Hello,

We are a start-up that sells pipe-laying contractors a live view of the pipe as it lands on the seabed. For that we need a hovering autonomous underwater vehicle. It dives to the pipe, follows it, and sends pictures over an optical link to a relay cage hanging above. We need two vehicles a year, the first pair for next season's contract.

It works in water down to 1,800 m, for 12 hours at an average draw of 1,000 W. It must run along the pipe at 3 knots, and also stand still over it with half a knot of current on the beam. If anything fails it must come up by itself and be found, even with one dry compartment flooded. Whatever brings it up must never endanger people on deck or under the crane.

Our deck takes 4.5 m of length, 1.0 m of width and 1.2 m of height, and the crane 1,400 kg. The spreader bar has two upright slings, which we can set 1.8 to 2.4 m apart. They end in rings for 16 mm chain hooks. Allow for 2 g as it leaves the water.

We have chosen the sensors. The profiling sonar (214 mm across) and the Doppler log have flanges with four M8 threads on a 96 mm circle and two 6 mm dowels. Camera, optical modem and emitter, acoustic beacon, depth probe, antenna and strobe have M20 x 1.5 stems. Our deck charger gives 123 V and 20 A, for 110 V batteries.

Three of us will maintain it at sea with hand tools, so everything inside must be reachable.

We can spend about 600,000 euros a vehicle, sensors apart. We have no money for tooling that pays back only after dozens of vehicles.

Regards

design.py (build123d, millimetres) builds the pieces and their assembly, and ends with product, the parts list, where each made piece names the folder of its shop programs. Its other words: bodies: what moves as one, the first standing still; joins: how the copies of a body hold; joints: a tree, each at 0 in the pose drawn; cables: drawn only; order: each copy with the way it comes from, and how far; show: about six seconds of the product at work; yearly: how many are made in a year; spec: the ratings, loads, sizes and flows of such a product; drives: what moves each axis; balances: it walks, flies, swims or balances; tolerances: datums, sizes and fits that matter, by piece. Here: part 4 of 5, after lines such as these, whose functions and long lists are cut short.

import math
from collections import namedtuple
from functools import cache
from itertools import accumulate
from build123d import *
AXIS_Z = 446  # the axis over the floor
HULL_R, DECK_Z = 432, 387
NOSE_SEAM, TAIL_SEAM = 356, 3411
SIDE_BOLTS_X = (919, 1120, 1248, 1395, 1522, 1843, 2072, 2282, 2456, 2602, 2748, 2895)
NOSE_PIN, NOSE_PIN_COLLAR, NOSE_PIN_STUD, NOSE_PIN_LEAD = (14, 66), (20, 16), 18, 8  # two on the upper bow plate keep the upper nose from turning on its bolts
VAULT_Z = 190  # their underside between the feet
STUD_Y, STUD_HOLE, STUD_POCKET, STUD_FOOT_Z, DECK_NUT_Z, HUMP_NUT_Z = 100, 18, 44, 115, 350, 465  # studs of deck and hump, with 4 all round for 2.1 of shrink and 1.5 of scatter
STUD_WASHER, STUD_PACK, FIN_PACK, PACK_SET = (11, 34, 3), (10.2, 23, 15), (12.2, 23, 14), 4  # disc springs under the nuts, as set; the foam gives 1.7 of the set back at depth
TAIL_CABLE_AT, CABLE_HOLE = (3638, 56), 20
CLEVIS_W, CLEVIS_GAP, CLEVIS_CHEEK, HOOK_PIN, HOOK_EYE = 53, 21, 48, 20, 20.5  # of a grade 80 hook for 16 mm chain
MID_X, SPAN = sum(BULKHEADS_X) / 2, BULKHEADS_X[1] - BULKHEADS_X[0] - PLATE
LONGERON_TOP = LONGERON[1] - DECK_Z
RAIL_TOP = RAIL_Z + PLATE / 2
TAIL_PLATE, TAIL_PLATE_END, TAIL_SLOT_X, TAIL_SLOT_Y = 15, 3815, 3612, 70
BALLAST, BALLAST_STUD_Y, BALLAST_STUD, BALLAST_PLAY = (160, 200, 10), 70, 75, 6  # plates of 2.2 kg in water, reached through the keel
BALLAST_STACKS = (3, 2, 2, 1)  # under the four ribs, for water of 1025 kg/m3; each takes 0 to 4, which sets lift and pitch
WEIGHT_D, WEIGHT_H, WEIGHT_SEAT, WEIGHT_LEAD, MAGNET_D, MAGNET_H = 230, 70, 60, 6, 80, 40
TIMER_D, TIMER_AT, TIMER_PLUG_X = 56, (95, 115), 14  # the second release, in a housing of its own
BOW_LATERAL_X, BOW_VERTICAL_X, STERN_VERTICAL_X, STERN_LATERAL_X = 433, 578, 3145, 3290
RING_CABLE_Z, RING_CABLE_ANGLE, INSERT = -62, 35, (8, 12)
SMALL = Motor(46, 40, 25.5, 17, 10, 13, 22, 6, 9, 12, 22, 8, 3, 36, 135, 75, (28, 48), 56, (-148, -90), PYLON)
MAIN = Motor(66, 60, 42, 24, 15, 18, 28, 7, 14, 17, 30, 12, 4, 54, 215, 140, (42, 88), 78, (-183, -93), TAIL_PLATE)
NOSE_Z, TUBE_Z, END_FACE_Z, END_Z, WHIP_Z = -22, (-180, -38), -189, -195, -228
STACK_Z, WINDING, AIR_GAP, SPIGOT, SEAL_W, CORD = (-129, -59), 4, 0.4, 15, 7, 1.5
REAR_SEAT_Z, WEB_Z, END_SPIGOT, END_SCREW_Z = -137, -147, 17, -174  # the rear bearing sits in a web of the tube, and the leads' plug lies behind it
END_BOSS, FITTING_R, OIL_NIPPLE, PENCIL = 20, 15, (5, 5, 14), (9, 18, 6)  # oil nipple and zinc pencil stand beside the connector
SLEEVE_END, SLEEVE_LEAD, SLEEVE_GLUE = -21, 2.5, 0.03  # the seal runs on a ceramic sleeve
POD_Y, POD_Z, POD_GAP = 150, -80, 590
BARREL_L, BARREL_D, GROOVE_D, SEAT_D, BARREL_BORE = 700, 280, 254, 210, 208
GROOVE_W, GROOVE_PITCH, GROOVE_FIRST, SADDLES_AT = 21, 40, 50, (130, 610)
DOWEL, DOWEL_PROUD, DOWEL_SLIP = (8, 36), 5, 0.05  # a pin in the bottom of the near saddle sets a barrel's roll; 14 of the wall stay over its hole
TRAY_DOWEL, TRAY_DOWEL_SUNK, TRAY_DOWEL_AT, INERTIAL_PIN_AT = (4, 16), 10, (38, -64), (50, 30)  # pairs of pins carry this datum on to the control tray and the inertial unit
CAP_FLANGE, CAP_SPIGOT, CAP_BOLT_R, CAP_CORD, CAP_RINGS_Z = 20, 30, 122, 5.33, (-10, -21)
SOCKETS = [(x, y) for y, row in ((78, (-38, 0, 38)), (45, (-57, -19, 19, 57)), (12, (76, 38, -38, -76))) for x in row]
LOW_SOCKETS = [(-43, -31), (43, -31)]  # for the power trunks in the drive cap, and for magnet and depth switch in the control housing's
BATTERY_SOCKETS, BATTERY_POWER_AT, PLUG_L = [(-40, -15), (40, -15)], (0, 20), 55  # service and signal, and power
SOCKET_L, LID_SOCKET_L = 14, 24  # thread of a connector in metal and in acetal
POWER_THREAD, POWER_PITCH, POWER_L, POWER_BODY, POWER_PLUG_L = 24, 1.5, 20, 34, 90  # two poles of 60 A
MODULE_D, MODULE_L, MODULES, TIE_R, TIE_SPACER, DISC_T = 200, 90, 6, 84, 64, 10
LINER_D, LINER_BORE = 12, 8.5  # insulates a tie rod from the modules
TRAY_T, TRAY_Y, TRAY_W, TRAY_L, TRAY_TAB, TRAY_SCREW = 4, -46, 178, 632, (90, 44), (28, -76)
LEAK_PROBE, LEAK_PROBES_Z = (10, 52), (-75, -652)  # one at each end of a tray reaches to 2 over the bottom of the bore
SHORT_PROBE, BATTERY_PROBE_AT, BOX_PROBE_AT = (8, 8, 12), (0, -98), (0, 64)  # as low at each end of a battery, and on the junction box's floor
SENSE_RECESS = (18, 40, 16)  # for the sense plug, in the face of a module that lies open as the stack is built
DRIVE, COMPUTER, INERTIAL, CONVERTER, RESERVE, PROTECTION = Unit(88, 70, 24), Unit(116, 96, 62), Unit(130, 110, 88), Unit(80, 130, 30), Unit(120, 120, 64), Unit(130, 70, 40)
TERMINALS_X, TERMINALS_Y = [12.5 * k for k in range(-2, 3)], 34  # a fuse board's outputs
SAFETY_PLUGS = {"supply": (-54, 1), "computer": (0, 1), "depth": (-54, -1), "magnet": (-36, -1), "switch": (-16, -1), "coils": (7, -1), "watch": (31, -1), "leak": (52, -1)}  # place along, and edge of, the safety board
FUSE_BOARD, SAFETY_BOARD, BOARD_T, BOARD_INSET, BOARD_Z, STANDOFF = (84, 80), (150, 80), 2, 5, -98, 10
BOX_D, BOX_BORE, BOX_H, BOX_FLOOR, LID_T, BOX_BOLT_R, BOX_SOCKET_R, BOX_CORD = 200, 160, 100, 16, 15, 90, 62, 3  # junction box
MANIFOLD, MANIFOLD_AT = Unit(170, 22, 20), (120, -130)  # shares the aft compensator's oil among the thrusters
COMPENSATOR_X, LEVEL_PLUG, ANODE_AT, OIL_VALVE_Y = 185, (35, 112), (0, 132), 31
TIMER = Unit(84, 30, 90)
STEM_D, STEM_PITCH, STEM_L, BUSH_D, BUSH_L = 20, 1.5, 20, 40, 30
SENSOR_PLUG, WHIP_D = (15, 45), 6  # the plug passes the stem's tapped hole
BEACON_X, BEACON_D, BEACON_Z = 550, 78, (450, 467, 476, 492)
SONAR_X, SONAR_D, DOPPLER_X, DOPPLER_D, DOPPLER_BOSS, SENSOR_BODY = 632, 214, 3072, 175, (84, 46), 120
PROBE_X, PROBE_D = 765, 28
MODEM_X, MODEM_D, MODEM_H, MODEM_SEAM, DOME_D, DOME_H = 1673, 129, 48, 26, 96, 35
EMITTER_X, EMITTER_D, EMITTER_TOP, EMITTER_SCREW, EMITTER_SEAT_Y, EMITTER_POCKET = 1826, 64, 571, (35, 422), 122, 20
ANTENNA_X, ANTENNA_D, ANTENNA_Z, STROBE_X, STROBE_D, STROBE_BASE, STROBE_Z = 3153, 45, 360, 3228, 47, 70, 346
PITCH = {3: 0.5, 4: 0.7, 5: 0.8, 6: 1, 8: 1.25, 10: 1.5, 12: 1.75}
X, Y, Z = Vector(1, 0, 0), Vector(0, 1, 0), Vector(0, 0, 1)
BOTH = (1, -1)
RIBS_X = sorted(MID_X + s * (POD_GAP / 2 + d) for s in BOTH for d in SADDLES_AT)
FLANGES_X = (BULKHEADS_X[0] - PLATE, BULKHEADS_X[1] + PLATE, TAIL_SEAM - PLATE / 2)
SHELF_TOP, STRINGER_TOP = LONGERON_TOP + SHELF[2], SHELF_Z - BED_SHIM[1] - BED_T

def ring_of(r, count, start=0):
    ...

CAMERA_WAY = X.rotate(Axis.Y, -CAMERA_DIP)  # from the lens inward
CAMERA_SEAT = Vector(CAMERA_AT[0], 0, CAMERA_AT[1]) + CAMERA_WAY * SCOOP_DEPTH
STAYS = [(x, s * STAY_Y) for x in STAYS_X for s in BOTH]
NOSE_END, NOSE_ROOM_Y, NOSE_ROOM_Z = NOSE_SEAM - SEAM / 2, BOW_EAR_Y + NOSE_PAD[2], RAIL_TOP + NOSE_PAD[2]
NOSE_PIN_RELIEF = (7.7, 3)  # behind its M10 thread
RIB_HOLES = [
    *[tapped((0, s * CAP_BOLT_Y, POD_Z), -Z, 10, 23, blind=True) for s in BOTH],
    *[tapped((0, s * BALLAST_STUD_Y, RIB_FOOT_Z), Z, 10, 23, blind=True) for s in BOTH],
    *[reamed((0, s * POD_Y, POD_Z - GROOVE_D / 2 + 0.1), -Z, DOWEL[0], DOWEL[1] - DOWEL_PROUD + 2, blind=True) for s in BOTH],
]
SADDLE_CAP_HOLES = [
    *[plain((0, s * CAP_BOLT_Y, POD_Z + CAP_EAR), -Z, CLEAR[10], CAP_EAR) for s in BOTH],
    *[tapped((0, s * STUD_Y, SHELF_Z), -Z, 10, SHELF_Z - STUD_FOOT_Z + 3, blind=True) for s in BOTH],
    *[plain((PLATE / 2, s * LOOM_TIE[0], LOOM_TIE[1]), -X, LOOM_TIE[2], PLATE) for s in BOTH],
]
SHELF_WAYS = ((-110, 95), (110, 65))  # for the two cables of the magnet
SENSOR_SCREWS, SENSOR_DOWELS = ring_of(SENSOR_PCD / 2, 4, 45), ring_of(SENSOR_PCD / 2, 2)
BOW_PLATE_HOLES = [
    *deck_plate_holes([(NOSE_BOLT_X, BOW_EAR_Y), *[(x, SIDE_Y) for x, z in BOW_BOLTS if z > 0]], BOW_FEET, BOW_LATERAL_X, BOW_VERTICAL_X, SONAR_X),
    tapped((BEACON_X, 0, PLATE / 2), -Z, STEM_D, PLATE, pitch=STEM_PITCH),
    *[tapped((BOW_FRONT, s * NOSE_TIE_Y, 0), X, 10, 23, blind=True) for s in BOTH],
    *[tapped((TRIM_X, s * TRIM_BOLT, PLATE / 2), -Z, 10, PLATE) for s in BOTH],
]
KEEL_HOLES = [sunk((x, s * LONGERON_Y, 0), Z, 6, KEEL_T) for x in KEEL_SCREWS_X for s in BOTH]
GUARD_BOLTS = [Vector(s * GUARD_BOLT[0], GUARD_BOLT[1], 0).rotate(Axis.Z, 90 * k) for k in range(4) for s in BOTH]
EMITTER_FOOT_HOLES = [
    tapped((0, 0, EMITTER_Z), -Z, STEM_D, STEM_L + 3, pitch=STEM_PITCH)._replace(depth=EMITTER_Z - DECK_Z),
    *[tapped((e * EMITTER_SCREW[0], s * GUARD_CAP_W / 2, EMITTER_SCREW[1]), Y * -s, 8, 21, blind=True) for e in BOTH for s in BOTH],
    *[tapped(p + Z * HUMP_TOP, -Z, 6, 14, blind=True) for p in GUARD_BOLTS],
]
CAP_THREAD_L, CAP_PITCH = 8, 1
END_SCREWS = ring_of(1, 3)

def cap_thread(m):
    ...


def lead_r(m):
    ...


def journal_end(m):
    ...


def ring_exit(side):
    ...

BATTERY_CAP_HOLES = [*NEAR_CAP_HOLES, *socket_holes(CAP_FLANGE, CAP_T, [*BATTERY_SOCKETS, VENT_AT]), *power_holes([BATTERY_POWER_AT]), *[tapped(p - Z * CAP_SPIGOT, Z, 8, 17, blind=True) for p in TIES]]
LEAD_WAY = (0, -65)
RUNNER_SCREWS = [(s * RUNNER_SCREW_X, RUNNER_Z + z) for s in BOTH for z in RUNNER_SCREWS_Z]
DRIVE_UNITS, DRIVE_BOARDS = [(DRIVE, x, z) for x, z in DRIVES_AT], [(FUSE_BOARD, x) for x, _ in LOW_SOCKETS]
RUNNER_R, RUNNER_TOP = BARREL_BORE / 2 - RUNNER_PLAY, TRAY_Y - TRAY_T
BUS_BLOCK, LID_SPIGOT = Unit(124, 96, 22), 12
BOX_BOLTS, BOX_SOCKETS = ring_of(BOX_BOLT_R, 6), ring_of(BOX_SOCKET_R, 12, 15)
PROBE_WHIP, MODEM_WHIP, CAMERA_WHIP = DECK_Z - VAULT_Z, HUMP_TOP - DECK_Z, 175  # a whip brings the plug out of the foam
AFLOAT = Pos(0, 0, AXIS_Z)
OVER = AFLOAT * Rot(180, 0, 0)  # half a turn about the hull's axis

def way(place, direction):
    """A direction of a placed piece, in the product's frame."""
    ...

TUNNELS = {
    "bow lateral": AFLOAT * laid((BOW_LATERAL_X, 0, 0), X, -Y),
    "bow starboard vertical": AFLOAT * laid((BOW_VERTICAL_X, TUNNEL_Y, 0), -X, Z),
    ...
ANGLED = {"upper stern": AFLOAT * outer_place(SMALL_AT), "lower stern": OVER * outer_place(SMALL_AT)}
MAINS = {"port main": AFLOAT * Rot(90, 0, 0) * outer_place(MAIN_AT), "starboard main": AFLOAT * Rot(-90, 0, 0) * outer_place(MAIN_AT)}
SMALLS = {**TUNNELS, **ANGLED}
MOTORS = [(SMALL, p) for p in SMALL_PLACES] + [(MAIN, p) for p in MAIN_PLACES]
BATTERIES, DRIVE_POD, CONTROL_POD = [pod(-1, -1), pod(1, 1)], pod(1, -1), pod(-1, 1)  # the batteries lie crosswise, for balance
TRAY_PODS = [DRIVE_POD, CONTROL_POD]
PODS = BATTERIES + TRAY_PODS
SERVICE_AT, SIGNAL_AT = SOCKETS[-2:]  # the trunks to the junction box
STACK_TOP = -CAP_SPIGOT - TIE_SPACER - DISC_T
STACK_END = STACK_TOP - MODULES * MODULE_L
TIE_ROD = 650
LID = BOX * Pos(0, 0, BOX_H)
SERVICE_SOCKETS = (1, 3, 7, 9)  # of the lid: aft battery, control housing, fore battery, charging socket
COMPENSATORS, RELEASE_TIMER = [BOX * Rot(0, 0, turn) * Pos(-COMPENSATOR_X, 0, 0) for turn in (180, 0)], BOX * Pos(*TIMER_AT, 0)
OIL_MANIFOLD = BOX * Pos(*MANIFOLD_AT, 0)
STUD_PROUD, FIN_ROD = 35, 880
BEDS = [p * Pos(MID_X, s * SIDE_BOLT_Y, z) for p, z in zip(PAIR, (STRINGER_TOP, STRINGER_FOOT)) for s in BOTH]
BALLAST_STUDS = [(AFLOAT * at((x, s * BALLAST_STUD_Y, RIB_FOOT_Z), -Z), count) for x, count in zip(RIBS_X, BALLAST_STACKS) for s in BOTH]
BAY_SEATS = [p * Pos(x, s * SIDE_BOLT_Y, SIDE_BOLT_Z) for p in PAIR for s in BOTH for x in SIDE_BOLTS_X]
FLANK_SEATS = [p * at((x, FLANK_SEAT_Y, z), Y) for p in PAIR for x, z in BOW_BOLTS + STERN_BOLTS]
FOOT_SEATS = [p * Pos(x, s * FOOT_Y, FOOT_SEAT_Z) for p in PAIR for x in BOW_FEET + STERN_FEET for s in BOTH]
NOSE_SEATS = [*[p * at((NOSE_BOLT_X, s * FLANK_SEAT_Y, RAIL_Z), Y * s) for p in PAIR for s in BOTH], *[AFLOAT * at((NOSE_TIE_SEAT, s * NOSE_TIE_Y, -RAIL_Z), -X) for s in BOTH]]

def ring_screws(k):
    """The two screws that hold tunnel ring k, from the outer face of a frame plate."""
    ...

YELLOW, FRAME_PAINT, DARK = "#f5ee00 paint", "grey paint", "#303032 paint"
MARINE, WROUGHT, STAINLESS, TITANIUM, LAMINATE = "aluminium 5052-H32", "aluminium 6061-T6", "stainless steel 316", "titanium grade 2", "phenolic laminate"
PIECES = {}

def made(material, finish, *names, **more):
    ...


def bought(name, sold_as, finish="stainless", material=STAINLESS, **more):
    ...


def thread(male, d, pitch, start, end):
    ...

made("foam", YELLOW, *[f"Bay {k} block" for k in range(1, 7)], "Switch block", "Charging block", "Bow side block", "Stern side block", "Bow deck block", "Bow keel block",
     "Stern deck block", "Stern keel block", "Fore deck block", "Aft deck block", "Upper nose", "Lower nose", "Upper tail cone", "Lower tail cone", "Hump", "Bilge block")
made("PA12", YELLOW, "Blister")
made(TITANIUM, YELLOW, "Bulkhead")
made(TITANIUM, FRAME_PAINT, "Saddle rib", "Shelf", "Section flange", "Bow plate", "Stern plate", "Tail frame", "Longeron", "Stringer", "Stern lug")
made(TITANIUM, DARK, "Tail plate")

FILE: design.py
made(TITANIUM, "#c9cddd paint", "Pylon")
made(TITANIUM, "#dccfc4 paint", "Port strap")
made(TITANIUM, "titanium", "Saddle cap", "Barrel")
made(MARINE, "anodised aluminium", "Drive tray", "Control tray")
made(WROUGHT, "anodised aluminium", "Tie spacer", "Tray runner", "Small clamp", "Sensor bush")
made(WROUGHT, "#c47a45 anodised", "Main clamp")
made(TITANIUM, "#b8a596 metal", "Blank cap", "Battery cap", "Connector cap", "Drive cap")
made(LAMINATE, DARK, "Keel plate")
made(LAMINATE, "#a8a298 paint", "Mast stay")
made("acetal (POM)", "grey plastic", "Mast plate", "Emitter foot", "Guard cap")
made(WROUGHT, "#3c3a40 anodised", "Guard bracket")
made(STAINLESS, "stainless", "Trim weight", "Ballast plate", "Nose pin")
made("mild steel S235", "dark grey paint", "Drop weight")
made("acetal (POM)", "black plastic", "Junction box", "Junction lid", "Battery disc")
made("rubber", "black rubber", "Bed strip", "Nose pad", "Nose bush")
made("PET", "white plastic", "Bed shim")
made("PVC", "#343434 plastic", "Port ring")
made("PA12", "#77767b plastic", "Fin", "Tunnel ring", "Bow side mouth", "Bow right mouth", "Bow left mouth", "Stern side mouth", "Stern right mouth", "Stern left mouth")
made("PA12", "#343434 paint", "Small duct", "Main duct", "Small propeller", "Port propeller", "Starboard propeller")
made("FR4", "green", "Fuse board", "Safety board")

STEM = thread(True, STEM_D, STEM_PITCH, 0, -STEM_L)
SOCKET_THREAD, LID_THREAD = (thread(True, 12, PITCH[12], 0, -length) for length in (SOCKET_L, LID_SOCKET_L))
PIECES["Sensor bush"]["threads"] = [thread(False, STEM_D, STEM_PITCH, 0, -BUSH_L)]
for name, holes in (("Saddle rib", RIB_HOLES), ("Saddle cap", SADDLE_CAP_HOLES), ("Battery cap", BATTERY_CAP_HOLES), ("Bow plate", BOW_PLATE_HOLES), ("Emitter foot", EMITTER_FOOT_HOLES)):
    PIECES[name]["threads"] = [{"male": False, "d": h.tap, "pitch": h.pitch, "from": list(h.at), "to": list(h.at + h.along * h.thread)} for h in holes if h.tap]
PIECES["Nose pin"]["threads"] = [thread(True, 10, PITCH[10], -NOSE_PIN_RELIEF[1], -NOSE_PIN_STUD)]
RATINGS = {"Small": (1.0, 2.6, 3000, 6900, 430, 150), "Main": (3.5, 9, 1600, 6902, 800, 520)}  # N m rated and peak, top rpm, bearing, grams of stator and rotor
# A tunnel thruster gives 95 N at its rated torque, 120 N at 1.3 N m and 2800 rpm; a main one 230 N at rest and 130 N at 3 knots, against 180 N of drag.
for size, m in (("Small", SMALL), ("Main", MAIN)):
    rated, peak, rpm, series, stator_grams, rotor_grams = RATINGS[size]
    made(WROUGHT, "black anodised", f"{size} motor tube", threads=[thread(False, cap_thread(m), CAP_PITCH, TUBE_Z[1], TUBE_Z[1] - CAP_THREAD_L)])
    made(WROUGHT, "black anodised", f"{size} nose cap", threads=[thread(True, cap_thread(m), CAP_PITCH, TUBE_Z[1] - 2, TUBE_Z[1] - 7)])
    made(WROUGHT, "black anodised", f"{size} end cap", f"{size} spinner")
    made(STAINLESS, "stainless", f"{size} shaft")
    motor = f"frameless brushless motor {m.stator} x {STACK_Z[1] - STACK_Z[0]}, bore {m.core}, 110 V, {rated} N m at {rpm} rpm, Hall sensors"
    bought(f"{size} stator", motor, "copper", "laminated silicon steel and copper", grams=stator_grams)
    bought(f"{size} rotor", motor, "nickel", "steel ring with neodymium magnets", grams=rotor_grams)
    for half in ("inner", "outer"):
        PIECES[f"{size} {half} ring"] = {"bought": f"BEARING {series}"}
    bought(f"{size} shaft seal", f"pressure-rated rotary shaft seal {m.track} x {m.seal} x {SEAL_W}, short lip, nbr, stainless spring, 3 bar at 3000 rpm", "black rubber", "rubber NBR", grams=5)
    bought(f"{size} wear sleeve", f"ceramic shaft sleeve {m.neck} x {m.track} x {SLEEVE_END - journal_end(m)}, 1600 HV, ground to Ra 0.3", "white ceramic", "alumina", grams=5)
    bought(f"{size} O-ring", f"ORING {m.stator - 2.5}x{CORD}", "black rubber", "rubber NBR")
    bought(f"{size} drive pin", f"ISO2338 {m.pin}x{8 * m.pin}")

# Screws, stems and nose caps go in with thread-locking compound, which also keeps the sea out of threads in aluminium.
# Bolts that bear on foam are tightened to 2.5 N m, which squeezes their washers' rubber by 1 and puts 5 MPa on the foam.
for sold_as, names in {
    "ISO4762 M3x6": ["Board screw"], "ISO4762 M4x8": ["Port screw"], "ISO4762 M4x10": ["Unit screw", "Collar screw", "Runner screw"], "ISO4762 M4x12": ["Bus block screw", "Protection screw", "Manifold screw", "Timer screw"],
    "ISO4762 M4x40": ["Spinner screw"], "ISO4762 M6x16": ["Tray screw", "Compensator screw"], "ISO4762 M6x25": ["Box screw"], "ISO4762 M6x30": ["Lid screw", "Small clamp bolt"],
    "ISO4762 M6x35": ["Main clamp bolt"], "ISO4762 M8x30": ["Anode screw"], "ISO4762 M8x35": ["Housing screw", "Sensor screw"],
    "ISO4762 M8x80": ["Emitter screw"], "ISO4762 M10x50": ["Saddle bolt"], "ISO4762 M10x90": ["Trim bolt"], "ISO4762 M10x80": ["Bay bolt", "Lower tail bolt"], "ISO4762 M10x120": ["Upper tail bolt"],
    "ISO4762 M10x100": ["Nose bolt"], "ISO4762 M10x140": ["Flank bolt"], "ISO4762 M10x200": ["Foot bolt"], "ISO4762 M12x40": ["Section bolt"], f"ISO4762 M{HOOK_PIN}x80": ["Hook bolt"],
    "ISO10642 M3x8": ["End cap screw"], "ISO10642 M6x16": ["Mast screw"], "ISO10642 M6x20": ["Keel screw"], "ISO10642 M6x35": ["Ring screw"], "ISO10642 M6x90": ["Guard bolt"], "ISO10642 M8x25": ["Magnet screw"],
    "ISO7040 M8": ["Tie nut"], "ISO7040 M10": ["Stud nut", "Ballast nut"], f"ISO7040 M{HOOK_PIN}": ["Hook nut"], "ISO7040 M12": ["Fin nut"], "ISO7089 M8": ["Emitter washer"],
    "ISO2338 {}x{}".format(*DOWEL): ["Saddle dowel", "Cap dowel"], "ISO2338 {}x{}".format(*TRAY_DOWEL): ["Tray dowel"],
    "ISO2338 10x32": ["Section dowel"], "ISO2338 8x40": ["Fin dowel"], f"ROD M8x{TIE_ROD}": ["Tie rod"], f"ROD M12x{FIN_ROD}": ["Fin post"], f"ROD M10x{BALLAST_STUD}": ["Ballast stud"],
    f"ROD M10x{DECK_NUT_Z + STUD_PROUD - STUD_FOOT_Z}": ["Deck stud"], f"ROD M10x{HUMP_NUT_Z + STUD_PROUD - STUD_FOOT_Z}": ["Hump stud"],
}.items():
    for name in names:
        bought(name, sold_as)
bought("Ring insert", f"knurled heat-set insert M6 x {INSERT[1]}, A4, for a hole of {INSERT[0]}", grams=3, threads=[thread(False, 6, PITCH[6], 0, -INSERT[1])])
bought("Block washer", "rubber-backed washer M10, 22 across: 2 of A4 bonded to 4 of EPDM", grams=6)
bought("Stud washer", "extra large washer ISO 7094 M10, A4", grams=19)
for name, (bore, outside, height) in (("Stud spring pack", STUD_PACK), ("Fin spring pack", FIN_PACK)):
    bought(name, f"pack of ten disc springs {outside} x {bore} x 1 in series between two thrust washers, A4, {height + PACK_SET} free, 1000 N at {height}", grams=28)
bought("Housing O-ring", f"ORING 200x{CAP_CORD}", "black rubber", "rubber NBR")
bought("Lid O-ring", f"ORING 154x{BOX_CORD}", "black rubber", "rubber NBR")
bought("Board standoff", "hexagon standoff male-female M3 x 10", "brass", "brass", grams=2, threads=[thread(True, 3, 0.5, 0, -6), thread(False, 3, 0.5, STANDOFF, STANDOFF - 7)])
WET_MATE = "wet-mate bulkhead connector M12 with face O-ring and keyed plug, 300 V"  # signal, service and motor plugs don't fit each other's sockets
SIGNAL_PINS, SERVICE_PINS, MOTOR_PINS = "16 pins of 3 A", "4 pins of 10 A", "3 pins of 10 A, 20 A peak, and 5 for signals"
for name, pins, shank in (("Housing connector", SIGNAL_PINS, SOCKET_THREAD), ("Lid connector", SIGNAL_PINS, LID_THREAD), ("Service connector", SERVICE_PINS, SOCKET_THREAD),
                          ("Lid service connector", SERVICE_PINS, LID_THREAD), ("Motor connector", MOTOR_PINS, SOCKET_THREAD)):
    bought(name, f"{WET_MATE}, {pins}", "black rubber", "titanium and neoprene", grams=110, threads=[shank])
bought("Thruster connector", f"{WET_MATE}, {MOTOR_PINS}, with an inner plug", "black rubber", "anodised aluminium and neoprene", grams=35, threads=[SOCKET_THREAD])
bought("Power connector", f"wet-mate bulkhead connector M{POWER_THREAD} x {POWER_PITCH} with face O-ring and keyed plug, 300 V, 2 pins of 60 A", "black rubber", "titanium and neoprene", grams=320,
       threads=[thread(True, POWER_THREAD, POWER_PITCH, 0, -POWER_L)])
bought("Relief valve", "deep-sea pressure relief valve M12 with face O-ring and vacuum port, opens outward at 1 bar", "titanium", "titanium", grams=30, threads=[SOCKET_THREAD])
bought("Depth switch", "pressure switch M12 with face O-ring, shut from 0.5 bar, proof to 300 bar, 24 V 2 A", "titanium", "titanium", grams=50, threads=[SOCKET_THREAD])
bought("Leak probe", "two-pin leak probe on an M4 stud", "white plastic", "acetal", grams=6, threads=[thread(True, 4, PITCH[4], 0, -TRAY_T)])
bought("Short leak probe", "short two-pin leak probe on an M4 stud", "white plastic", "acetal", grams=2, threads=[thread(True, 4, PITCH[4], 0, -SHORT_PROBE[0])])
bought("Oil valve", "self-sealing oil fill and bleed coupling M12 with face O-ring and cap", grams=45, threads=[LID_THREAD])
bought("Hose nipple", "hose nipple M12 with face O-ring and union nut, for 8 mm hose", grams=25, threads=[LID_THREAD])
bought("Oil nipple", "hose nipple M5 with face O-ring and union nut, for 4 mm hose", "black anodised", "aluminium", grams=2, threads=[thread(True, 5, PITCH[5], 0, -OIL_NIPPLE[1])])
bought("Oil manifold", "hose manifold, one inlet for 8 mm and ten self-sealing outlets for 4 mm hose, with fill valve", "black plastic", "acetal", grams=150)
bought("Thruster anode", f"zinc pencil anode {PENCIL[0]} x {PENCIL[1]} on an M5 stud", "zinc", "zinc", grams=8, threads=[thread(True, 5, PITCH[5], 0, -PENCIL[2])])
HOOK = "clevis sling hook with latch, grade 80, 16 mm, 8 t"
bought("Hook", HOOK, "#d01010 paint", "forged alloy steel", grams=3400)
bought("Hook latch", HOOK, grams=70)
bought("Release magnet", "permanent holding magnet 80 x 40, potted, 1200 N, with two separate release coils of 24 V 15 W, each on its own cable", "black plastic", "steel pot magnet", grams=1300, threads=[thread(False, 8, PITCH[8], 0, -18)])
bought("Release timer", "self-contained deep-sea release timer with lithium primary cells and their protection, pressure arming and heartbeat input, output 24 V 1 A", "titanium", "titanium", grams=650)
bought("Anode", "zinc disc anode 56 x 20", "zinc", "zinc", grams=290)
bought("Compensator", "spring-loaded oil compensator 0.5 l, 0.4 bar, with a level sensor 24 V, 4 to 20 mA", "black plastic", "acetal and nitrile", grams=1300)
bought("Bus block", "distribution block 110 V 20 A with fused ways, discharge and charge diodes for two batteries, and signal terminals", "grey plastic", "PA6 and copper", grams=450)
bought("Battery module", "lithium-ion module 5S12P of 21700 cells, 18.5 V 60 Ah, in an insulating case, with plug-through terminals and a keyed 8-pin socket for its six fused cell taps and its thermistor", "blue plastic", "lithium-ion cells", grams=6200)
bought("Rod liner", f"insulating tube, PTFE, {LINER_D} x {LINER_BORE}", "white plastic", "PTFE", grams=65)
bought("Battery protection", "battery management unit 30S with balancing, inputs for 31 cell taps, six thermistors and two leak probes, and an insulation monitor; a 60 A fuse and precharged contactor for the drives, a 15 A fuse, relay and 10 A charge limiter for service; 24 V coils", "black plastic", "aluminium", grams=800)
bought("Motor controller", "brushless servo drive 200 V, 10 A, 20 A peak, Hall inputs, RS485", "blue anodised", "aluminium", grams=240)
bought("Computer stack", "PC/104 stack 5 V 15 W: processor, CAN and serial, and data acquisition boards", "black anodised", "aluminium", grams=700)
bought("Converter", "DC converter 110 V to 24, 12 and 5 V, 300 W", "aluminium", "aluminium", grams=520)
bought("Inertial unit", "fibre-optic inertial navigation unit with compass and dowelled foot, 24 V 12 W", "black anodised", "aluminium", grams=2000)
bought("Reserve battery", "lithium-ion reserve battery 24 V 150 Wh with charger, change-over diodes, protection, thermistor and a fused sense tap ahead of the diodes", "blue plastic", "lithium-ion cells", grams=1200)
BEACON, MODEM, CAMERA_UNIT = "acoustic positioning beacon and modem, 24 V 10 W, with its own cells for 30 days", "underwater optical modem, 24 V 15 W", "deep-water camera with lamp ring, 24 V 12 W"
bought("Beacon", BEACON, YELLOW, "aluminium", grams=3300, threads=[STEM])
bought("Beacon head", BEACON, "#d02020 plastic", "polyurethane", grams=250)
bought("Optical modem", MODEM, "#0b86c0 anodised", "aluminium", grams=1300, threads=[STEM])
bought("Modem dome", MODEM, "#eef0f2 plastic", "glass", grams=200)
bought("Camera", CAMERA_UNIT, "black anodised", "aluminium", grams=520, threads=[STEM])
bought("Camera dome", CAMERA_UNIT, "#eef0f2 plastic", "glass", grams=40)
bought("Optical emitter", "optical link emitter, 24 V 30 W", "#909092 anodised", "aluminium", grams=750, threads=[STEM])
FLANGE_THREADS = [{"male": False, "d": 8, "pitch": PITCH[8], "from": list(p), "to": list(p + Z * 18)} for p in SENSOR_SCREWS]
bought("Sonar", "multibeam profiling sonar with dowelled flange, 24 V 30 W", "white plastic", "titanium", grams=8500, threads=FLANGE_THREADS)
bought("Doppler log", "Doppler velocity log and altimeter 600 kHz with dowelled flange, 24 V 8 W", "#2c2a2a plastic", "titanium", grams=8000, threads=FLANGE_THREADS)
bought("Depth probe", "pressure and temperature probe 300 bar, 24 V", grams=220, threads=[STEM])
bought("Antenna", "deep-rated satellite and radio antenna, 12 V, with a locator that runs 10 days on its own cells", "#ee22ee plastic", "polyurethane", grams=750, threads=[STEM])
bought("Strobe", "deep-rated recovery strobe, 12 V 2 W, with pressure switch and its own cells for 10 days", "#d4d4f2 plastic", "aluminium", grams=1050, threads=[STEM])
SWITCH, CHARGE_SOCKET = "flanged subsea rotary switch OFF - ON - RUN, two poles, 24 V 5 A", "flanged wet-mate charging socket 130 V 20 A with cap"
bought("Main switch", SWITCH, "black plastic", "acetal", grams=130)
bought("Switch knob", SWITCH, "#dcdcde plastic", "acetal", grams=40)
bought("Charging socket", CHARGE_SOCKET, "#77767b plastic", "acetal", grams=130)
bought("Socket cap", CHARGE_SOCKET, "white plastic", "acetal", grams=25)


# ---------------------------------------------------------------- Bodies, joins and order of assembly
def copies(name, count, group=0):
    """The names of the count copies that belong to the group-th unit."""
    return [f"{name}-{group * count + k + 1}" for k in range(count)]


def one(name, group=0):
    return f"{name}-{group + 1}"


def put(names, side=None, travel=60):
    step = {"put": [names] if isinstance(names, str) else list(names)}
    return step if side is None else {**step, "from": list(side), "travel": travel}


def built(name, steps, side, travel):
    return [{"group": name, "steps": steps}, put("@" + name, side, travel)]


def stretched(names):
    return {"put": names, "in_place": "opened"}


BODIES, JOINTS, DRIVES, JOINS = {"hull": []}, [], [], []
THRUSTERS = [(name, "Small", k, p) for k, (name, p) in enumerate(SMALLS.items())] + [(name, "Main", k, p) for k, (name, p) in enumerate(MAINS.items())]
PROPELLERS = [*copies("Small propeller", len(SMALLS)), "Port propeller-1", "Starboard propeller-1"]
SHROUDS = [*copies("Tunnel ring", len(TUNNELS)), *copies("Small duct", 2), *copies("Main duct", 2)]
THRUSTER_STEPS = {}
for n, (name, size, k, place) in enumerate(THRUSTERS):
    part = lambda piece: one(f"{size} {piece}", k)
    inner, outer, rings = copies(f"{size} inner ring", 3, k), copies(f"{size} outer ring", 3, k), copies(f"{size} O-ring", 2, k)
    ahead, behind = way(place, Z), way(place, -Z)
    rated, peak, rpm = RATINGS[size][:3]
    BODIES[f"{name} rotor"] = [part("shaft"), part("rotor"), *inner, part("wear sleeve"), part("drive pin"), PROPELLERS[n], part("spinner"), one("Spinner screw", n)]
    JOINTS.append({"name": name, "type": "hinge", "on": "hull", "moves": f"{name} rotor", "at": list(place.position), "axis": ahead})
    DRIVES.append({"joint": name, "by": [part("stator"), part("rotor")], "rated": rated, "peak": peak, "speed": 6 * rpm, "brake": False})
    JOINS += [[part("stator"), part("motor tube"), "glue"], [part("rotor"), part("shaft"), "glue"], [part("shaft seal"), part("nose cap"), "press"], [part("drive pin"), part("shaft"), "press"],
              [part("wear sleeve"), part("shaft"), "glue"], *[[r, part("shaft"), "press"] for r in inner], *[[r, part(seat), "glue"] for r, seat in zip(outer, ("nose cap", "nose cap", "motor tube"))]]
    THRUSTER_STEPS[name] = [
        put(part("motor tube")), put(part("stator"), ahead, 110),
        *built(f"{name} spindle", [put(part("shaft")), put(part("rotor"), behind, 100), put([inner[0], outer[0]], ahead, 95), put([inner[1], outer[1]], ahead, 95), put([inner[2], outer[2]], behind, 15),
                                   put(part("wear sleeve"), ahead, 80)], ahead, 120),
        *built(f"{name} nose", [put(part("nose cap")), stretched(rings[:1]), put(part("shaft seal"), ahead, 15)], ahead, 90),
        *built(f"{name} end", [put(part("end cap")), stretched(rings[1:]), put([one(piece, n) for piece in ("Thruster connector", "Oil nipple", "Thruster anode")], behind, 20)], behind, 30),
        *[put(screw, way(place, p), 15) for screw, p in zip(copies("End cap screw", 3, n), END_SCREWS)],  # the motor is then filled through its nipple, under vacuum
        put(part("drive pin"), way(place, X), 40), put(SHROUDS[n], ahead, 150),
        *[put(screw, way(place, p), 20) for screw, p in zip(copies("Collar screw", 3, n), ring_of(1, 3, 30))],
        put(PROPELLERS[n], ahead, 130), put(part("spinner"), ahead, 100), put(one("Spinner screw", n), ahead, 100),
    ]

MOUTHS = {  # each mouth, and the side that it comes from
    "bow lateral": (("Bow side mouth-1", Y), ("Bow side mouth-2", -Y)), "stern lateral": (("Stern side mouth-1", Y), ("Stern side mouth-2", -Y)),
    "bow starboard vertical": (("Bow right mouth-1", Z), ("Bow left mouth-2", -Z)), "bow port vertical": (("Bow left mouth-1", Z), ("Bow right mouth-2", -Z)),
    "stern starboard vertical": (("Stern right mouth-1", Z), ("Stern left mouth-2", -Z)), "stern port vertical": (("Stern left mouth-1", Z), ("Stern right mouth-2", -Z)),
}
TUNNEL_STEPS = []
for name, mouths in MOUTHS.items():
    k = list(TUNNELS).index(name)
    inserts, plate_side = copies("Ring insert", 2, k), way(ring_screws(k)[0], Z)
    JOINS += [[mouth_copy, SHROUDS[k], "glue"] for mouth_copy, _ in mouths] + [[insert, SHROUDS[k], "press"] for insert in inserts]  # the knurled inserts are melted in
    steps = [*THRUSTER_STEPS[name], put(inserts, plate_side, 20), *[put(m, side, 170) for m, side in mouths]]
    TUNNEL_STEPS += built(f"{name} thruster", steps, Y if "starboard" in name else -Y, 900 if "lateral" in name else 200)
    TUNNEL_STEPS.append(put(copies("Ring screw", 2, k), plate_side, 45))

OUTER_STEPS = []
for n, (name, size, k, place) in enumerate(THRUSTERS[len(TUNNELS) :]):
    halves, bolts = copies(f"{size} clamp", 2, n % 2), copies(f"{size} clamp bolt", 4, n % 2)
    over, under = way(place, Y), way(place, -Y)
    JOINS += [[half, one(f"{size} motor tube", k), "clamp"] for half in halves]
    OUTER_STEPS += built(f"{name} thruster", THRUSTER_STEPS[name] + [put(halves[0], over), put(halves[1], under), put(bolts[2], under), put(bolts[3], over)], way(place, -X), 300)
    OUTER_STEPS += [put(bolts[0], under, 45), put(bolts[1], over, 45)]

POD_STEPS = []

for k, place in enumerate(PODS):
    out, inward, up = way(place, Z), way(place, -Z), way(place, Y)
    if k < 2:
        discs, rods, probes = copies("Battery disc", 2, k), copies("Tie rod", 3, k), copies("Short leak probe", 2, k)
        inside = [put(one("Battery cap", k)), stretched(copies("Housing O-ring", 2, 2 * k)), put([one(piece, k) for piece in ("Housing connector", "Service connector", "Relief valve", "Power connector")], out, 25), put(rods, inward, 25), put(copies("Tie spacer", 3, k), inward, 640),
                  *built(f"protection {k + 1}", [put(discs[0]), put(one("Battery protection", k), out), put(copies("Protection screw", 2, k), out), put(probes[0], out)], inward, 640),
                  put(copies("Rod liner", 3, k), inward, 640), *[put(module, inward, 640) for module in copies("Battery module", MODULES, k)], put(discs[1], inward, 40), put([*copies("Tie nut", 3, k), probes[1]], inward, 25)]
    else:
        j = k - 2
        units = [copies("Motor controller", len(DRIVE_UNITS)), ["Computer stack-1", "Converter-1", "Inertial unit-1", "Reserve battery-1"]][j]
        feet = [f"Unit screw-{i + 1 + 2 * j * len(DRIVE_UNITS)}" for i in range(2 * len(units))]
        boards, posts = [(copies("Fuse board", 2), range(8)), (["Safety board-1"], range(8, 12))][j]
        cap, sockets = [("Drive cap-1", [*copies("Motor connector", len(MOTORS)), "Housing connector-3", *copies("Power connector", 2, 1)]),
                        ("Connector cap-1", [*copies("Housing connector", 3 + len(SOCKETS))[3:], "Service connector-3", "Depth switch-1"])][j]
        fitted = [put(("Drive tray-1", "Control tray-1")[j]), put(copies("Tray runner", 2, j) + copies("Leak probe", 2, j), way(place, -Y), 20), put(copies("Runner screw", len(RUNNER_SCREWS), j), up, 20),
                  put(units, up), put(feet, up, 100), put([one("Board standoff", i) for i in posts], up, 20), put(boards, up), put([one("Board screw", i) for i in posts], up, 20)]
        inside = [put(cap), stretched(copies("Housing O-ring", 2, 2 * k)), put([*sockets, one("Relief valve", k)], out, 25), *[put(copies("Tray dowel", 2), inward, 25)] * (place is CONTROL_POD),
                  *built(f"tray {j + 1}", fitted, inward, 60), put(copies("Tray screw", 2, j), inward, 25)]
    POD_STEPS.append(put(one("Saddle dowel", k), Z, 40))
    POD_STEPS += built(f"housing {k + 1}", [
        put(one("Barrel", k)), *built(f"far cap {k + 1}", [put(one("Blank cap", k)), stretched(copies("Housing O-ring", 2, 2 * k + 1))], inward, 60), put(copies("Housing screw", 6, 2 * k + 1), inward, 45),
        put(one("Cap dowel", k), out, 30), *built(f"contents {k + 1}", inside, out, BARREL_L), put(copies("Housing screw", 6, 2 * k), out, 45)], Z, 650)
    JOINS += [[one("Saddle cap", i), one("Barrel", k), "clamp"] for i, x in enumerate(RIBS_X) if (x - MID_X) * (place.position.X - MID_X) > 0]
    JOINS += [[one("Cap dowel", k), one("Barrel", k), "press"], [one("Saddle dowel", k), one("Saddle rib", 1 + (place.position.X > MID_X)), "press"]]

BEAMS = copies("Longeron", 2) + copies("Stringer", 4)
JOINS += [[a, b, "weld"] for a in BEAMS for b in copies("Bulkhead", 2) + copies("Saddle rib", 4)]  # TIG fillets throughout
JOINS += [[strap, bar, "weld"] for strap in copies("Port strap", 2) for bar in ("Stringer-2", "Stringer-3")]
JOINS += [["Shelf-1", beam, "weld"] for beam in copies("Longeron", 2)]
JOINS += [[plate, "Section flange-1", "weld"] for plate in copies("Bow plate", 2)]
JOINS += [[plate, other, "weld"] for k, plate in enumerate(copies("Stern plate", 2)) for other in ("Section flange-2", "Tail frame-1", *copies("Stern lug", 2, k))]
JOINS += [["Tail plate-1", other, "weld"] for other in ("Tail frame-1", *copies("Pylon", 2))]
JOINS += [[pin, one("Section flange", k), "press"] for k in range(2) for pin in copies("Section dowel", 2, k)]
JOINS += [[pin, "Connector cap-1", "press"] for pin in copies("Tray dowel", 2)]
JOINS += [[a, b, "glue"] for a, b in (
    *zip(copies("Sensor bush", 5), ("Bow keel block-1", "Hump-1", "Stern deck block-1", "Stern deck block-1", "Lower nose-1")), *zip(copies("Port ring", 2), ("Switch block-1", "Charging block-1")),
    *zip(copies("Fin dowel", 2), ("Upper tail cone-1", "Lower tail cone-1")), *[(stay, "Stern deck block-1") for stay in copies("Mast stay", len(STAYS))], ("Blister-1", "Hump-1"),
    *[(block, "Keel plate-1") for block in copies("Bilge block", 2)], *zip(copies("Bed strip", 4), copies("Stringer", 4)),
    *[(shim, one("Bed strip", k)) for k in range(len(BEDS)) for shim in copies("Bed shim", len(SIDE_BOLTS_X), k)], *[(sleeve, "Upper nose-1") for sleeve in copies("Nose bush", 2)],
    *[(pad, one("Bow plate", k)) for k in range(2) for pad in copies("Nose pad", 2, k)])]
JOINS.append(["Drop weight-1", "Release magnet-1", "magnet"])


def bolted(bolts, seats, side, travel):
    """Block bolts, each after its washer; seats: how many washers lie under the kinds of bolt before these."""
    return [put([f"Block washer-{seats + int(bolt.rsplit('-')[-1])}" for bolt in bolts], side, travel), put(bolts, side, travel)]


FLANK_WASHERS, FOOT_WASHERS, NOSE_WASHERS, TAIL_WASHERS = accumulate(map(len, (BAY_SEATS, FLANK_SEATS, FOOT_SEATS, NOSE_SEATS)))
SENSOR_SCREW_STEPS = [  # in from the side, between the plates and past the tunnel
    {"put": [screw], "path": [[0, 0, 45], [gate - p.X, 0, 0], [0, 300, 0]]} for k, gate in enumerate((90, -45)) for screw, p in zip(copies("Sensor screw", len(SENSOR_SCREWS), k), SENSOR_SCREWS)]
BALLAST_PLATES = copies("Ballast plate", sum(BALLAST_STACKS))
ORDER = [
    put("Longeron-1"), put("Saddle rib-1", Z, 100), put("Longeron-2", -Z, 150), put(copies("Saddle rib", 4)[1:], Z, 100), put("Shelf-1", Z),
    put(["Stringer-1", "Stringer-4"], Y), put(["Stringer-2", "Stringer-3"], -Y), put(copies("Port strap", 2), -Y), put("Bulkhead-1", -X), put("Bulkhead-2", X),
    *built("bow frame", [put("Section flange-1"), put(copies("Bow plate", 2), -X), put(copies("Section dowel", 2), X, 30)], -X, 60), put(copies("Section bolt", 4), X, 50),
    *built("stern frame", [
        put("Section flange-2"), put(copies("Stern plate", 2), X), put(copies("Stern lug", 2), Z), put(copies("Stern lug", 2, 1), -Z), put("Tail frame-1", X), put("Tail plate-1", X),
        put("Pylon-1", Z), put("Pylon-2", -Z), put(copies("Section dowel", 2, 1), -X, 30)], X, 60), put(copies("Section bolt", 4, 1), -X, 50),
    put("Release magnet-1", -Z, 150), put("Magnet screw-1", Z),
    *built("junction box", [
        put("Junction box-1"), put("Bus block-1", Z), put(copies("Bus block screw", 2), Z), put("Short leak probe-5", Z),
        *built("junction lid", [put("Junction lid-1"), stretched(["Lid O-ring-1"]), put(copies("Lid connector", len(BOX_SOCKETS) - len(SERVICE_SOCKETS)) + copies("Lid service connector", len(SERVICE_SOCKETS)), Z, 30),
                                put(["Hose nipple-1", *copies("Oil valve", 2)], Z, 90)], Z, 40), put(copies("Lid screw", 6), Z)], Z, 500),
    put(copies("Box screw", 3), -Z), put(copies("Compensator", 2), Z, 500), put(copies("Compensator screw", 4), Z, 100), put(copies("Anode", 2), Z, 500), put(copies("Anode screw", 2), Z),
    put("Oil manifold-1", Z, 500), put(copies("Manifold screw", 2), Z), put("Release timer-1", Z, 500), put(copies("Timer screw", 2), Z),
    *POD_STEPS, put(copies("Saddle cap", 4), Z, 300), put(copies("Saddle bolt", 8), Z),
    put(["Hook-1", "Hook latch-1"], Z, 100), put("Hook bolt-1", -X, 90), put("Hook nut-1", X, 40), put(["Hook-2", "Hook latch-2"], Z, 100), put("Hook bolt-2", X, 90), put("Hook nut-2", -X, 40),
    *TUNNEL_STEPS, put("Trim weight-1", Z), put(copies("Trim bolt", 2), Z, 100), put("Trim weight-2", -Z), put(copies("Trim bolt", 2, 1), -Z, 100),
    put(copies("Deck stud", 4) + copies("Hump stud", 4), Z, 40), put(["Fore deck block-1", "Aft deck block-1"], Z, 400),
    *built("hump", [put("Hump-1"), put("Sensor bush-2", Z), put("Blister-1", Z), put(["Optical modem-1", "Modem dome-1"], Z, 220),
                    *built("emitter", [put("Emitter foot-1"), put("Optical emitter-1", Z, 180), put("Guard bracket-1", Z, 80), put("Guard cap-1", Z), put(copies("Guard bolt", len(GUARD_BOLTS)), Z, 100)], Z, 200),
                    *[put([one(piece, k), one(piece, k + 2)], side, 120) for k, side in enumerate((Y, -Y)) for piece in ("Emitter washer", "Emitter screw")]], Z, 200),
    put(copies("Stud washer", 8), Z), put(copies("Stud spring pack", 8), Z), put(copies("Stud nut", 8), Z),
    *built("bow keel", [put("Bow keel block-1"), put("Sensor bush-1", -Z), put("Depth probe-1", -Z, 260)], -Z, 350), put("Sonar-1", -Z, 350),
    put("Stern keel block-1", -Z, 350), put("Doppler log-1", -Z, 350), *SENSOR_SCREW_STEPS,
    put("Bow deck block-1", Z, 350), put(["Beacon-1", "Beacon head-1"], Z, 370),
    *built("stern deck", [put("Stern deck block-1"), put(["Sensor bush-3", "Sensor bush-4"], Z), put(["Antenna-1", "Strobe-1"], Z, 250), put(copies("Mast stay", len(STAYS)), Z, 340),
                          put("Mast plate-1", Z), put(copies("Mast screw", len(STAYS)), Z)], Z, 350),
    *bolted(copies("Foot bolt", 8), FOOT_WASHERS, Z, 320), *bolted(copies("Foot bolt", 8, 1), FOOT_WASHERS, -Z, 320),
    put(["Bow side block-1", "Stern side block-1"], Y, 260), put(["Bow side block-2", "Stern side block-2"], -Y, 260),
    *bolted(copies("Flank bolt", 8), FLANK_WASHERS, Y, 260), *bolted(copies("Flank bolt", 8, 1), FLANK_WASHERS, -Y, 260),
    put(copies("Bed strip", 2), Z, 20), put(copies("Bed strip", 2, 1), -Z, 20), put(copies("Bed shim", 2 * len(SIDE_BOLTS_X)), Z, 20), put(copies("Bed shim", 2 * len(SIDE_BOLTS_X), 1), -Z, 20),
    put([f"Bay {k} block-1" for k in range(1, 7)], Y, 250), put([f"Bay {k} block-2" for k in (1, 2, 5, 6)], -Y, 250),
    put(["Main switch-1", "Switch knob-1"], -Y, 90), put(["Charging socket-1", "Socket cap-1"], -Y, 90), put(copies("Port screw", 4), -Y),
    *built("switch bay", [put("Switch block-1"), put("Port ring-1", -Y)], -Y, 250), *built("charging bay", [put("Charging block-1"), put("Port ring-2", -Y)], -Y, 250),
    *bolted(copies("Bay bolt", 2 * len(SIDE_BOLTS_X)), 0, Z, 160), *bolted(copies("Bay bolt", 2 * len(SIDE_BOLTS_X), 1), 0, -Z, 160),
    put(["Nose pad-1", "Nose pad-4"], Y, 20), put(["Nose pad-2", "Nose pad-3"], -Y, 20), put(copies("Nose pin", 2), -X, 30),
    *built("brow", [put("Upper nose-1"), put(copies("Nose bush", 2), X, 150)], -X, 150),
    *built("chin", [put("Lower nose-1"), *built("camera", [put("Sensor bush-5"), put(["Camera-1", "Camera dome-1"], -CAMERA_WAY, 260)], -CAMERA_WAY, 330)], -X, 400),  # the bush is glued with the camera level
    *bolted(["Nose bolt-1", "Nose bolt-4"], NOSE_WASHERS, Y, 140), *bolted(["Nose bolt-2", "Nose bolt-3"], NOSE_WASHERS, -Y, 140), *bolted(["Nose bolt-5", "Nose bolt-6"], NOSE_WASHERS, -X, 200),
    put("Upper tail cone-1", Z, 330), put("Lower tail cone-1", -Z, 330), *bolted(copies("Upper tail bolt", 2), TAIL_WASHERS, Z, 200), *bolted(copies("Lower tail bolt", 2), TAIL_WASHERS + 2, -Z, 200),
    put("Fin post-1", Z, 800), put("Fin dowel-1", Z), put("Fin dowel-2", -Z), put("Fin-1", Z, 220), put("Fin-2", -Z, 220),
    put("Fin spring pack-1", Z, 40), put("Fin spring pack-2", -Z, 40), put("Fin nut-1", Z, 25), put("Fin nut-2", -Z, 25),
    *OUTER_STEPS,
    *built("keel", [put("Keel plate-1"), put(copies("Bilge block", 2), Z)], -Z, 250), put(copies("Keel screw", len(KEEL_HOLES)), -Z, 30),
    put(copies("Ballast stud", len(BALLAST_STUDS)), -Z, 90), *[put(plate, -Z, 80) for plate in BALLAST_PLATES], put(copies("Ballast nut", len(BALLAST_STUDS)), -Z, 60),
    put("Drop weight-1", -Z, 100),  # lifted on by its handle, with the vehicle on its deck cradle
]


# ---------------------------------------------------------------- Cables
# Rails
#   Drives, 110 V, 2 x 6.6 kWh: six modules in series > battery protection (60 A fuse, contactor) > 60 A power trunk > fuse board > five controllers.
#     Each battery feeds one main thruster (16 A slow fuse) and four small ones (10 A): 18 A rated and 47 A peak, on 10 mm2.
#     No diode lies in this path, so that braking current returns to the cells; they are charged to 123 V, which leaves them room for it.
#   Service, 110 V: battery protection (15 A fuse, relay) > service trunk > diode in the bus block > 5 A fuse > service trunk > converter.
#   24 V 8 A, 12 V 3 A, 5 V 6 A: from the converter.
#   Standby, 24 V 1.5 A: the converter, or else the reserve battery > safety board, by two ways: 1 A fuse > main switch, and 2 A fuse > depth switch, all inside the housing.
#     The line to the service relays and level sensors has a 0.5 A fuse of its own, and the release coil one of 1 A: under 5 m no short or break outboard stops the board.
#   Second release, 24 V 0.6 A: the release timer's own cells > its own cable > the magnet's second coil.
# Cells: an 8-core lead from each module (six taps, two for its thermistor) to the battery protection, which balances the groups and trips on any one's voltage or heat.
# Drives: each controller feeds one stator (3 A rated and 8 A peak for a small one, 6 and 15 A for a main one) and reads its three Hall
#   sensors through one 8-core cable; there are no brakes. RS485 from the computer comes by the signal trunks.
# Sensors, each on its own cable from the control housing to the computer stack: camera, sonar, depth probe, beacon, optical modem,
#   optical emitter and Doppler log on 24 V; antenna and strobe on 12 V; the inertial unit inside on 24 V.
#   Beacon, strobe and the antenna's locator run on from their own cells when the rails are dead.
# Main switch, read by the safety board
#   OFF: the standby rail is cut, so every relay and contactor is open and only the 25 microamperes of its sense line draw on the reserve.
#   ON: the board shuts the service relays by itself, and the computer starts. The drive contactors have no coil supply: this is the stop, and the place for charging.
#   RUN: they have it, and the board holds them shut for as long as the computer answers.
# Abort: a silent computer opens the drive contactors; a leak (probes at both ends of all four housings, and in the junction box) opens the service relays too.
#   A compensator under half full, or its broken line, opens the drive contactors while the motors still have oil. The reserve's cells are read by a sense line of their own.
#   Any of these, or a low reserve, pulses the first release coil (0.6 A). The depth switch lies in series with it, so that the weight can't drop above 5 m, under the crane or on deck.
#   The release timer arms itself under 5 m, and pulses the second coil when the board's heartbeat (by the signal trunk and the bus block) stops for 20 s, at 2100 m, or after 14 hours.
#   With the control housing flooded and dead (18.6 kg) and the weight gone (19.4 kg), the vehicle rises by 11 kg.
# Charging socket: 123 V 20 A > bus block (25 A fuse; its diodes keep the pins dead) > service trunks, 10 A each. It feeds the converter too, and so revives a flat reserve.
#   The limiter in each battery protection holds its trunk to that, however unevenly the two batteries have run down.
# Oil, at 0.4 bar over the sea: fore compensator > junction box; aft compensator > manifold > a hose beside each thruster's cable. Each has 0.5 l, and a dive takes 0.05.
#   Each level sensor reaches the safety board by the bus block and the signal trunk, and is read on deck through the computer. Manifold and lid have the fill and bleed valves.
POWER_LANE_Z, SIGNAL_LANE_Z, END_LANE_Z, LID_LANE_Z, LANE_PITCH = 58, 74, 78, -62, 13
THRUSTER_CABLE, SENSOR_CABLE, SERVICE_TRUNK, POWER_TRUNK, HOSE, SENSE_LEAD = 8, 6, 9, 16, 4, 4
BESIDE = (THRUSTER_CABLE + HOSE) / 2 + 0.2  # from a cable to its hose


def spot(place, x, y, z):
    return (place * Pos(x, y, z)).position


def aboard(*points):
    return [spot(AFLOAT, *p) for p in points]


def cable(d, *corners, finish="black rubber"):
    """A cable through corners, bent to a little over three diameters at each."""
    ways = [(b - a).normalized() for a, b in zip(corners, corners[1:])]
    through = [(corners[0], ways[0])]
    for corner, before, after in zip(corners[1:], ways, ways[1:]):
        if (turn := math.radians(before.get_angle(after))) > 0.01:
            reach = 3.2 * d * math.tan(turn / 2)
            through += [(corner - before * reach, before), (corner + after * reach, after)]
    through.append((corners[-1], ways[-1]))
    return {"d": d, "finish": finish, "through": [["hull", [round(v, 2) for v in p], [round(v, 4) for v in w]] for p, w in through]}


def plug(place, socket):
    """From a housing's plug straight out; the lower rows reach further, so that their bends nest."""
    x, y = socket
    return [spot(place, x, y, CAP_FLANGE + PLUG_L), spot(place, x, y, CAP_FLANGE + PLUG_L + 40 + (SOCKETS[0][1] - y) * 0.3)]


def power_plug(place, socket):
    return [spot(place, *socket, CAP_FLANGE + POWER_PLUG_L + z) for z in (0, 62)]


def rise(points, z):
    return [*points, Vector(points[-1].X, points[-1].Y, AXIS_Z + z)]


def lane(end, y, z):
    """Under both saddle caps, toward the bow (-1) or the stern (1)."""
    return aboard(*[(MID_X + end * (POD_GAP / 2 + d), y, z) for d in (-CAP_FLANGE - 20, SADDLES_AT[1] + 30)])


def into_lid(k, higher=0):
    return rise([spot(LID, BOX_SOCKETS[k].X, BOX_SOCKETS[k].Y, LID_T + PLUG_L)], LID_LANE_Z + higher)[::-1]


def into_motor(place, hose, lead):
    """The last straight, to the connector or the oil nipple."""
    y, z = (FITTING_R, END_FACE_Z - OIL_NIPPLE[2]) if hose else (0, WHIP_Z)
    return [spot(place, 0, y, z - lead), spot(place, 0, y, z)]


def into_tunnel(name, side, hose):
    out, place = ring_exit(side), TUNNELS[name]
    aside, turn = Z.cross(out) * side * BESIDE * hose, END_FACE_Z - OIL_NIPPLE[2] if hose else WHIP_Z
    return [*[spot(place, *(out * r + aside + Z * z)) for r, z in ((108, RING_CABLE_Z), (53, RING_CABLE_Z), (53, turn - 28))], *into_motor(place, hose, 28)]


def into_angled(name, half, hose):
    """Through the hollow of a half of the tail cone, and out by its hole."""
    x, y = TAIL_CABLE_AT[0], TAIL_CABLE_AT[1] + BESIDE * hose
    last = into_motor(ANGLED[name], hose, 32)
    return [*rise([spot(half, u, y, z) for u, z in ((TAIL_SEAM + 30, END_LANE_Z), (x - 90, 55), (x, 55))], last[0].Z - AXIS_Z), *last]


def into_main(name, side, y, hose):
    x = TAIL_SLOT_X + BESIDE * hose
    return [*aboard((TAIL_SEAM + 90, y + BESIDE * hose, END_LANE_Z), (x, side * 30, 45), (x, side * 100, 0), (x, side * 300, 0)), *into_motor(MAINS[name], hose, 20)[not hose :]]


def thruster_ways(hose):
    """For each thruster's cable, or its hose, the way from the middle of the vehicle; five belong to each battery, a main thruster last."""

    def run(end, place, *corners):
        """The loom fans out only beyond the barrels."""
        y, last = (place - 0.2) * LANE_PITCH, MID_X + end * (POD_GAP / 2 + BARREL_L + CAP_FLANGE + 10)
        return [p + Y * BESIDE * hose for p in (*lane(end, y, POWER_LANE_Z), *aboard((last, y, POWER_LANE_Z), *corners))]

    def aft(y, *xs):
        return [(x, y, END_LANE_Z) for x in (STERN_GATE, *xs)]

    return [
        [*run(1, 2, *aft(62, STERN_VERTICAL_X - 20)), *into_tunnel("stern lateral", -1, hose)],
        [*run(1, 3, *aft(84)), *into_tunnel("stern starboard vertical", -1, hose)],
        [*run(-1, -3, (BOW_GATE - 40, -84, END_LANE_Z)), *into_tunnel("bow port vertical", -1, hose)],
        [*run(1, 0, *aft(24, STERN_VERTICAL_X)), *into_angled("upper stern", AFLOAT, hose)],
        [*run(1, -1, *aft(-24)), *into_main("port main", -1, -24, hose)],
        [*run(-1, 2, (BOW_GATE, 62, END_LANE_Z), (BOW_VERTICAL_X + 20, 62, END_LANE_Z)), *into_tunnel("bow lateral", 1, hose)],
        [*run(-1, 3, (BOW_GATE - 50, 84, -40)), *into_tunnel("bow starboard vertical", -1, hose)],
        [*run(1, -3, (STERN_GATE, -70, -20)), *into_tunnel("stern port vertical", -1, hose)],
        [*run(1, -2, *aft(-52), (STERN_VERTICAL_X, -62, -END_LANE_Z)), *into_angled("lower stern", OVER, hose)],
        [*run(1, 1, *aft(42)), *into_main("starboard main", 1, 42, hose)],
    ]


BOW_GATE, STERN_GATE, PLUG_REACH = FLANGES_X[0] - 30, FLANGES_X[1] + 25, SENSOR_PLUG[1]
SENSOR_WAYS = [  # the end, the lane, and the way on from it to the sensor's plug
    (-1, -10, aboard((BOW_GATE + 90, -10, 50), (SONAR_X, -16, 10), (BEACON_X, 0, 10), (BEACON_X, 0, RAIL_TOP - STEM_L - PLUG_REACH))),
    (-1, 10, aboard((BOW_GATE + 90, 10, 50), (BOW_GATE - 40, 14, -30), (SONAR_X, 0, -30), (SONAR_X, 0, PLUG_REACH - RAIL_TOP))),
    (-1, -22, aboard((BOW_GATE + 90, -22, 30), (PROBE_X, 0, 20), (PROBE_X, 0, PLUG_REACH - VAULT_Z))),
    (-1, 0, aboard((BOW_GATE, 0, SIGNAL_LANE_Z), (BOW_VERTICAL_X, 32, END_LANE_Z), (BOW_LATERAL_X - 50, 32, END_LANE_Z), (NOSE_END - 12, 0, 30), *[CAMERA_SEAT + CAMERA_WAY * (CAMERA_WHIP + PLUG_REACH + z) for z in (20, 0)])),
    (1, -12, aboard((STERN_GATE - 80, -12, 120), (ANTENNA_X, 0, 120), (ANTENNA_X, 0, VAULT_Z - PLUG_REACH))),
    (1, 14, aboard((STERN_GATE - 80, 14, 120), (ANTENNA_X, 20, 120), (STROBE_X, 0, 120), (STROBE_X, 0, VAULT_Z - PLUG_REACH))),
    (1, 0, aboard((STERN_GATE, 0, SIGNAL_LANE_Z), (DOPPLER_X, 0, 20), (DOPPLER_X, 0, PLUG_REACH - RAIL_TOP))),
]
TRUNKS = [(DRIVE_POD, SIGNAL_AT, 10), (BATTERIES[1], BATTERY_SOCKETS[0], 1), (BATTERIES[1], BATTERY_SOCKETS[1], 0), (CONTROL_POD, SERVICE_AT, 3),
          (CONTROL_POD, SIGNAL_AT, 4), (BATTERIES[0], BATTERY_SOCKETS[1], 6), (BATTERIES[0], BATTERY_SOCKETS[0], 7)]  # each with its socket in the lid
TIMER_SOCKET, LEVEL_SOCKETS = 2, (11, 5)
TIMER_OUT, TIMER_IN = (spot(RELEASE_TIMER, s * TIMER_PLUG_X, 0, TIMER.height + PLUG_REACH) for s in BOTH)
CAP_INSIDE, LOOM_Y = CAP_FLANGE - SOCKET_L, 12
POLES = ((1, "red rubber"), (-1, "black rubber"))


def inside(place, d, *corners, finish="grey rubber"):
    return cable(d, *[spot(place, *p) for p in corners], finish=finish)


def into_magnet(hole):
    """Down through a hole in the shelf."""
    z = LONGERON_TOP - 26
    return aboard(*[(MID_X + hole[0], hole[1], w) for w in (SHELF_TOP + 160, z)], Vector(hole).normalized() * MAGNET_D / 2 + Vector(MID_X, 0, z))


def from_protection(x, y, height):
    """Out of the side of a battery's protection."""
    return [(x, 1 - PROTECTION.width / 2, STACK_TOP + height), (x, y, STACK_TOP + height)]


def sense_lead(k):
    """The leads lie in two rows over the power leads; each turns up into its module's socket."""
    row, pitch = k // 3, SENSE_LEAD + 0.5
    x, y, z = (k % 3 - 1) * pitch, LEAD_WAY[1] + (2 - row) * pitch, STACK_TOP - (k + 1) * MODULE_L + 6
    return [*from_protection(x, y, 22 + 6 * row), (x, y, z), (x, LEAD_WAY[1] + SENSE_RECESS[1], z)]


def battery_probe_leads():
    (_, d, length), low, y, z = SHORT_PROBE, BATTERY_PROBE_AT[1], LEAD_WAY[1] - 11, STACK_END - DISC_T - 7
    return [*from_protection(0, low, 47), (0, low, STACK_TOP + DISC_T + length)], [*from_protection(0, y, 43), (0, y, z), (0, low + d / 2, z)]


def from_socket(socket):
    return [(*socket, CAP_INSIDE), (*socket, -CAP_SPIGOT - 14)]


def onto(unit, x, z, y):
    return [(x, y, z), (x, TRAY_Y + unit.height, z)]


def service_loop(p):
    """Under the lid each lead runs over half a turn, so that the lid lifts 170 with all of them on their terminals."""
    loop = [p.rotate(Axis.Z, 70 * k) * (0.6 if k == 3 else 1) - Z * (28 + 6 * k) for k in range(4)]
    return [p + Z * (LID_T - LID_SOCKET_L), *loop, Vector(loop[-1].X, loop[-1].Y, BOX_FLOOR + BUS_BLOCK.height - BOX_H)]


def motor_lead(m, k):
    """One of the three phases, or the Hall sensors' lead: straight through the web, two thirds of the way round the chamber, and out to the connector."""
    aside, z = Vector(1.1, 0, 0).rotate(Axis.Z, 90 * k), WEB_Z - 5.5 - 1.5 * k
    first = Vector(lead_r(m), 0, 0) + aside
    return [first + Z * (STACK_Z[0] - WINDING), first + Z * z, *[p + Z * z for p in ring_of(lead_r(m), 6)[1:5]], aside + Z * z, aside + Z * (END_Z + SOCKET_L)]


def leak_leads(place):
    """From the far probe to the near one, and the start of the way on, up beside the tray's tab."""
    y, side = RUNNER_TOP - 12, LEAK_PROBE[0] / 2
    near, far = LEAK_PROBES_Z
    return inside(place, 2, (0, y, far + side), (0, y, near - side)), [(side, y, near), (LEAK_X + 4, y, near), (LEAK_X + 4, y, -CAP_SPIGOT - 10)]


BOARD_TOP = TRAY_Y + STANDOFF + BOARD_T
TERMINAL_Y, BOARD_FAR, BOARD_NEAR = BOARD_TOP + 5, BOARD_Z - TERMINALS_Y - 4, BOARD_Z + TERMINALS_Y - 4
SUPPLY_X, LEAK_X = (SAFETY_PLUGS[name][0] for name in ("supply", "leak"))
OUTPUTS_X = [x + t for _, x in DRIVE_BOARDS for t in TERMINALS_X]
(DRIVE_PROBES, DRIVE_LEAK), (CONTROL_PROBES, CONTROL_LEAK) = map(leak_leads, TRAY_PODS)
CABLES = [
    *[cable(THRUSTER_CABLE, *rise(plug(DRIVE_POD, socket), POWER_LANE_Z), *rest) for socket, rest in zip(SOCKETS, thruster_ways(False))],
    *[cable(HOSE, *rise([spot(OIL_MANIFOLD, 11 * k - 60, 0, MANIFOLD.height)], POWER_LANE_Z), *rest, finish="clear") for k, rest in enumerate(thruster_ways(True))],
    *[cable(SENSOR_CABLE, *rise(plug(CONTROL_POD, socket), SIGNAL_LANE_Z), *lane(end, y, SIGNAL_LANE_Z), *rest, finish="orange rubber") for socket, (end, y, rest) in zip(SOCKETS, SENSOR_WAYS)],
    *[cable(SENSOR_CABLE, *rise(plug(CONTROL_POD, socket), SIGNAL_LANE_Z + 14), *aboard((x, 0, SIGNAL_LANE_Z + 14), (x, 0, DECK_Z - PLUG_REACH)), finish="orange rubber") for socket, x in zip(SOCKETS[7:], (MODEM_X, EMITTER_X))],
    cable(SENSOR_CABLE, *plug(CONTROL_POD, LOW_SOCKETS[0]), *into_magnet(SHELF_WAYS[0]), finish="orange rubber"),
    cable(SENSOR_CABLE, *rise([TIMER_OUT], SHELF_TOP + 160), *into_magnet(SHELF_WAYS[1]), finish="orange rubber"),
    cable(SENSOR_CABLE, *rise([TIMER_IN], LID_LANE_Z + 20), *into_lid(TIMER_SOCKET, 20), finish="orange rubber"),
    *[cable(SENSOR_CABLE, *rise([spot(p, 0, *LEVEL_PLUG)], LID_LANE_Z - 20), *into_lid(k, -20), finish="orange rubber") for p, k in zip(COMPENSATORS, LEVEL_SOCKETS)],
    *[cable(POWER_TRUNK, *power_plug(battery, BATTERY_POWER_AT), *power_plug(DRIVE_POD, socket)[::-1]) for battery, socket in zip(BATTERIES, LOW_SOCKETS[::-1])],
    *[cable(SERVICE_TRUNK if k in SERVICE_SOCKETS else THRUSTER_CABLE, *plug(place, socket), *into_lid(k)) for place, socket, k in TRUNKS],
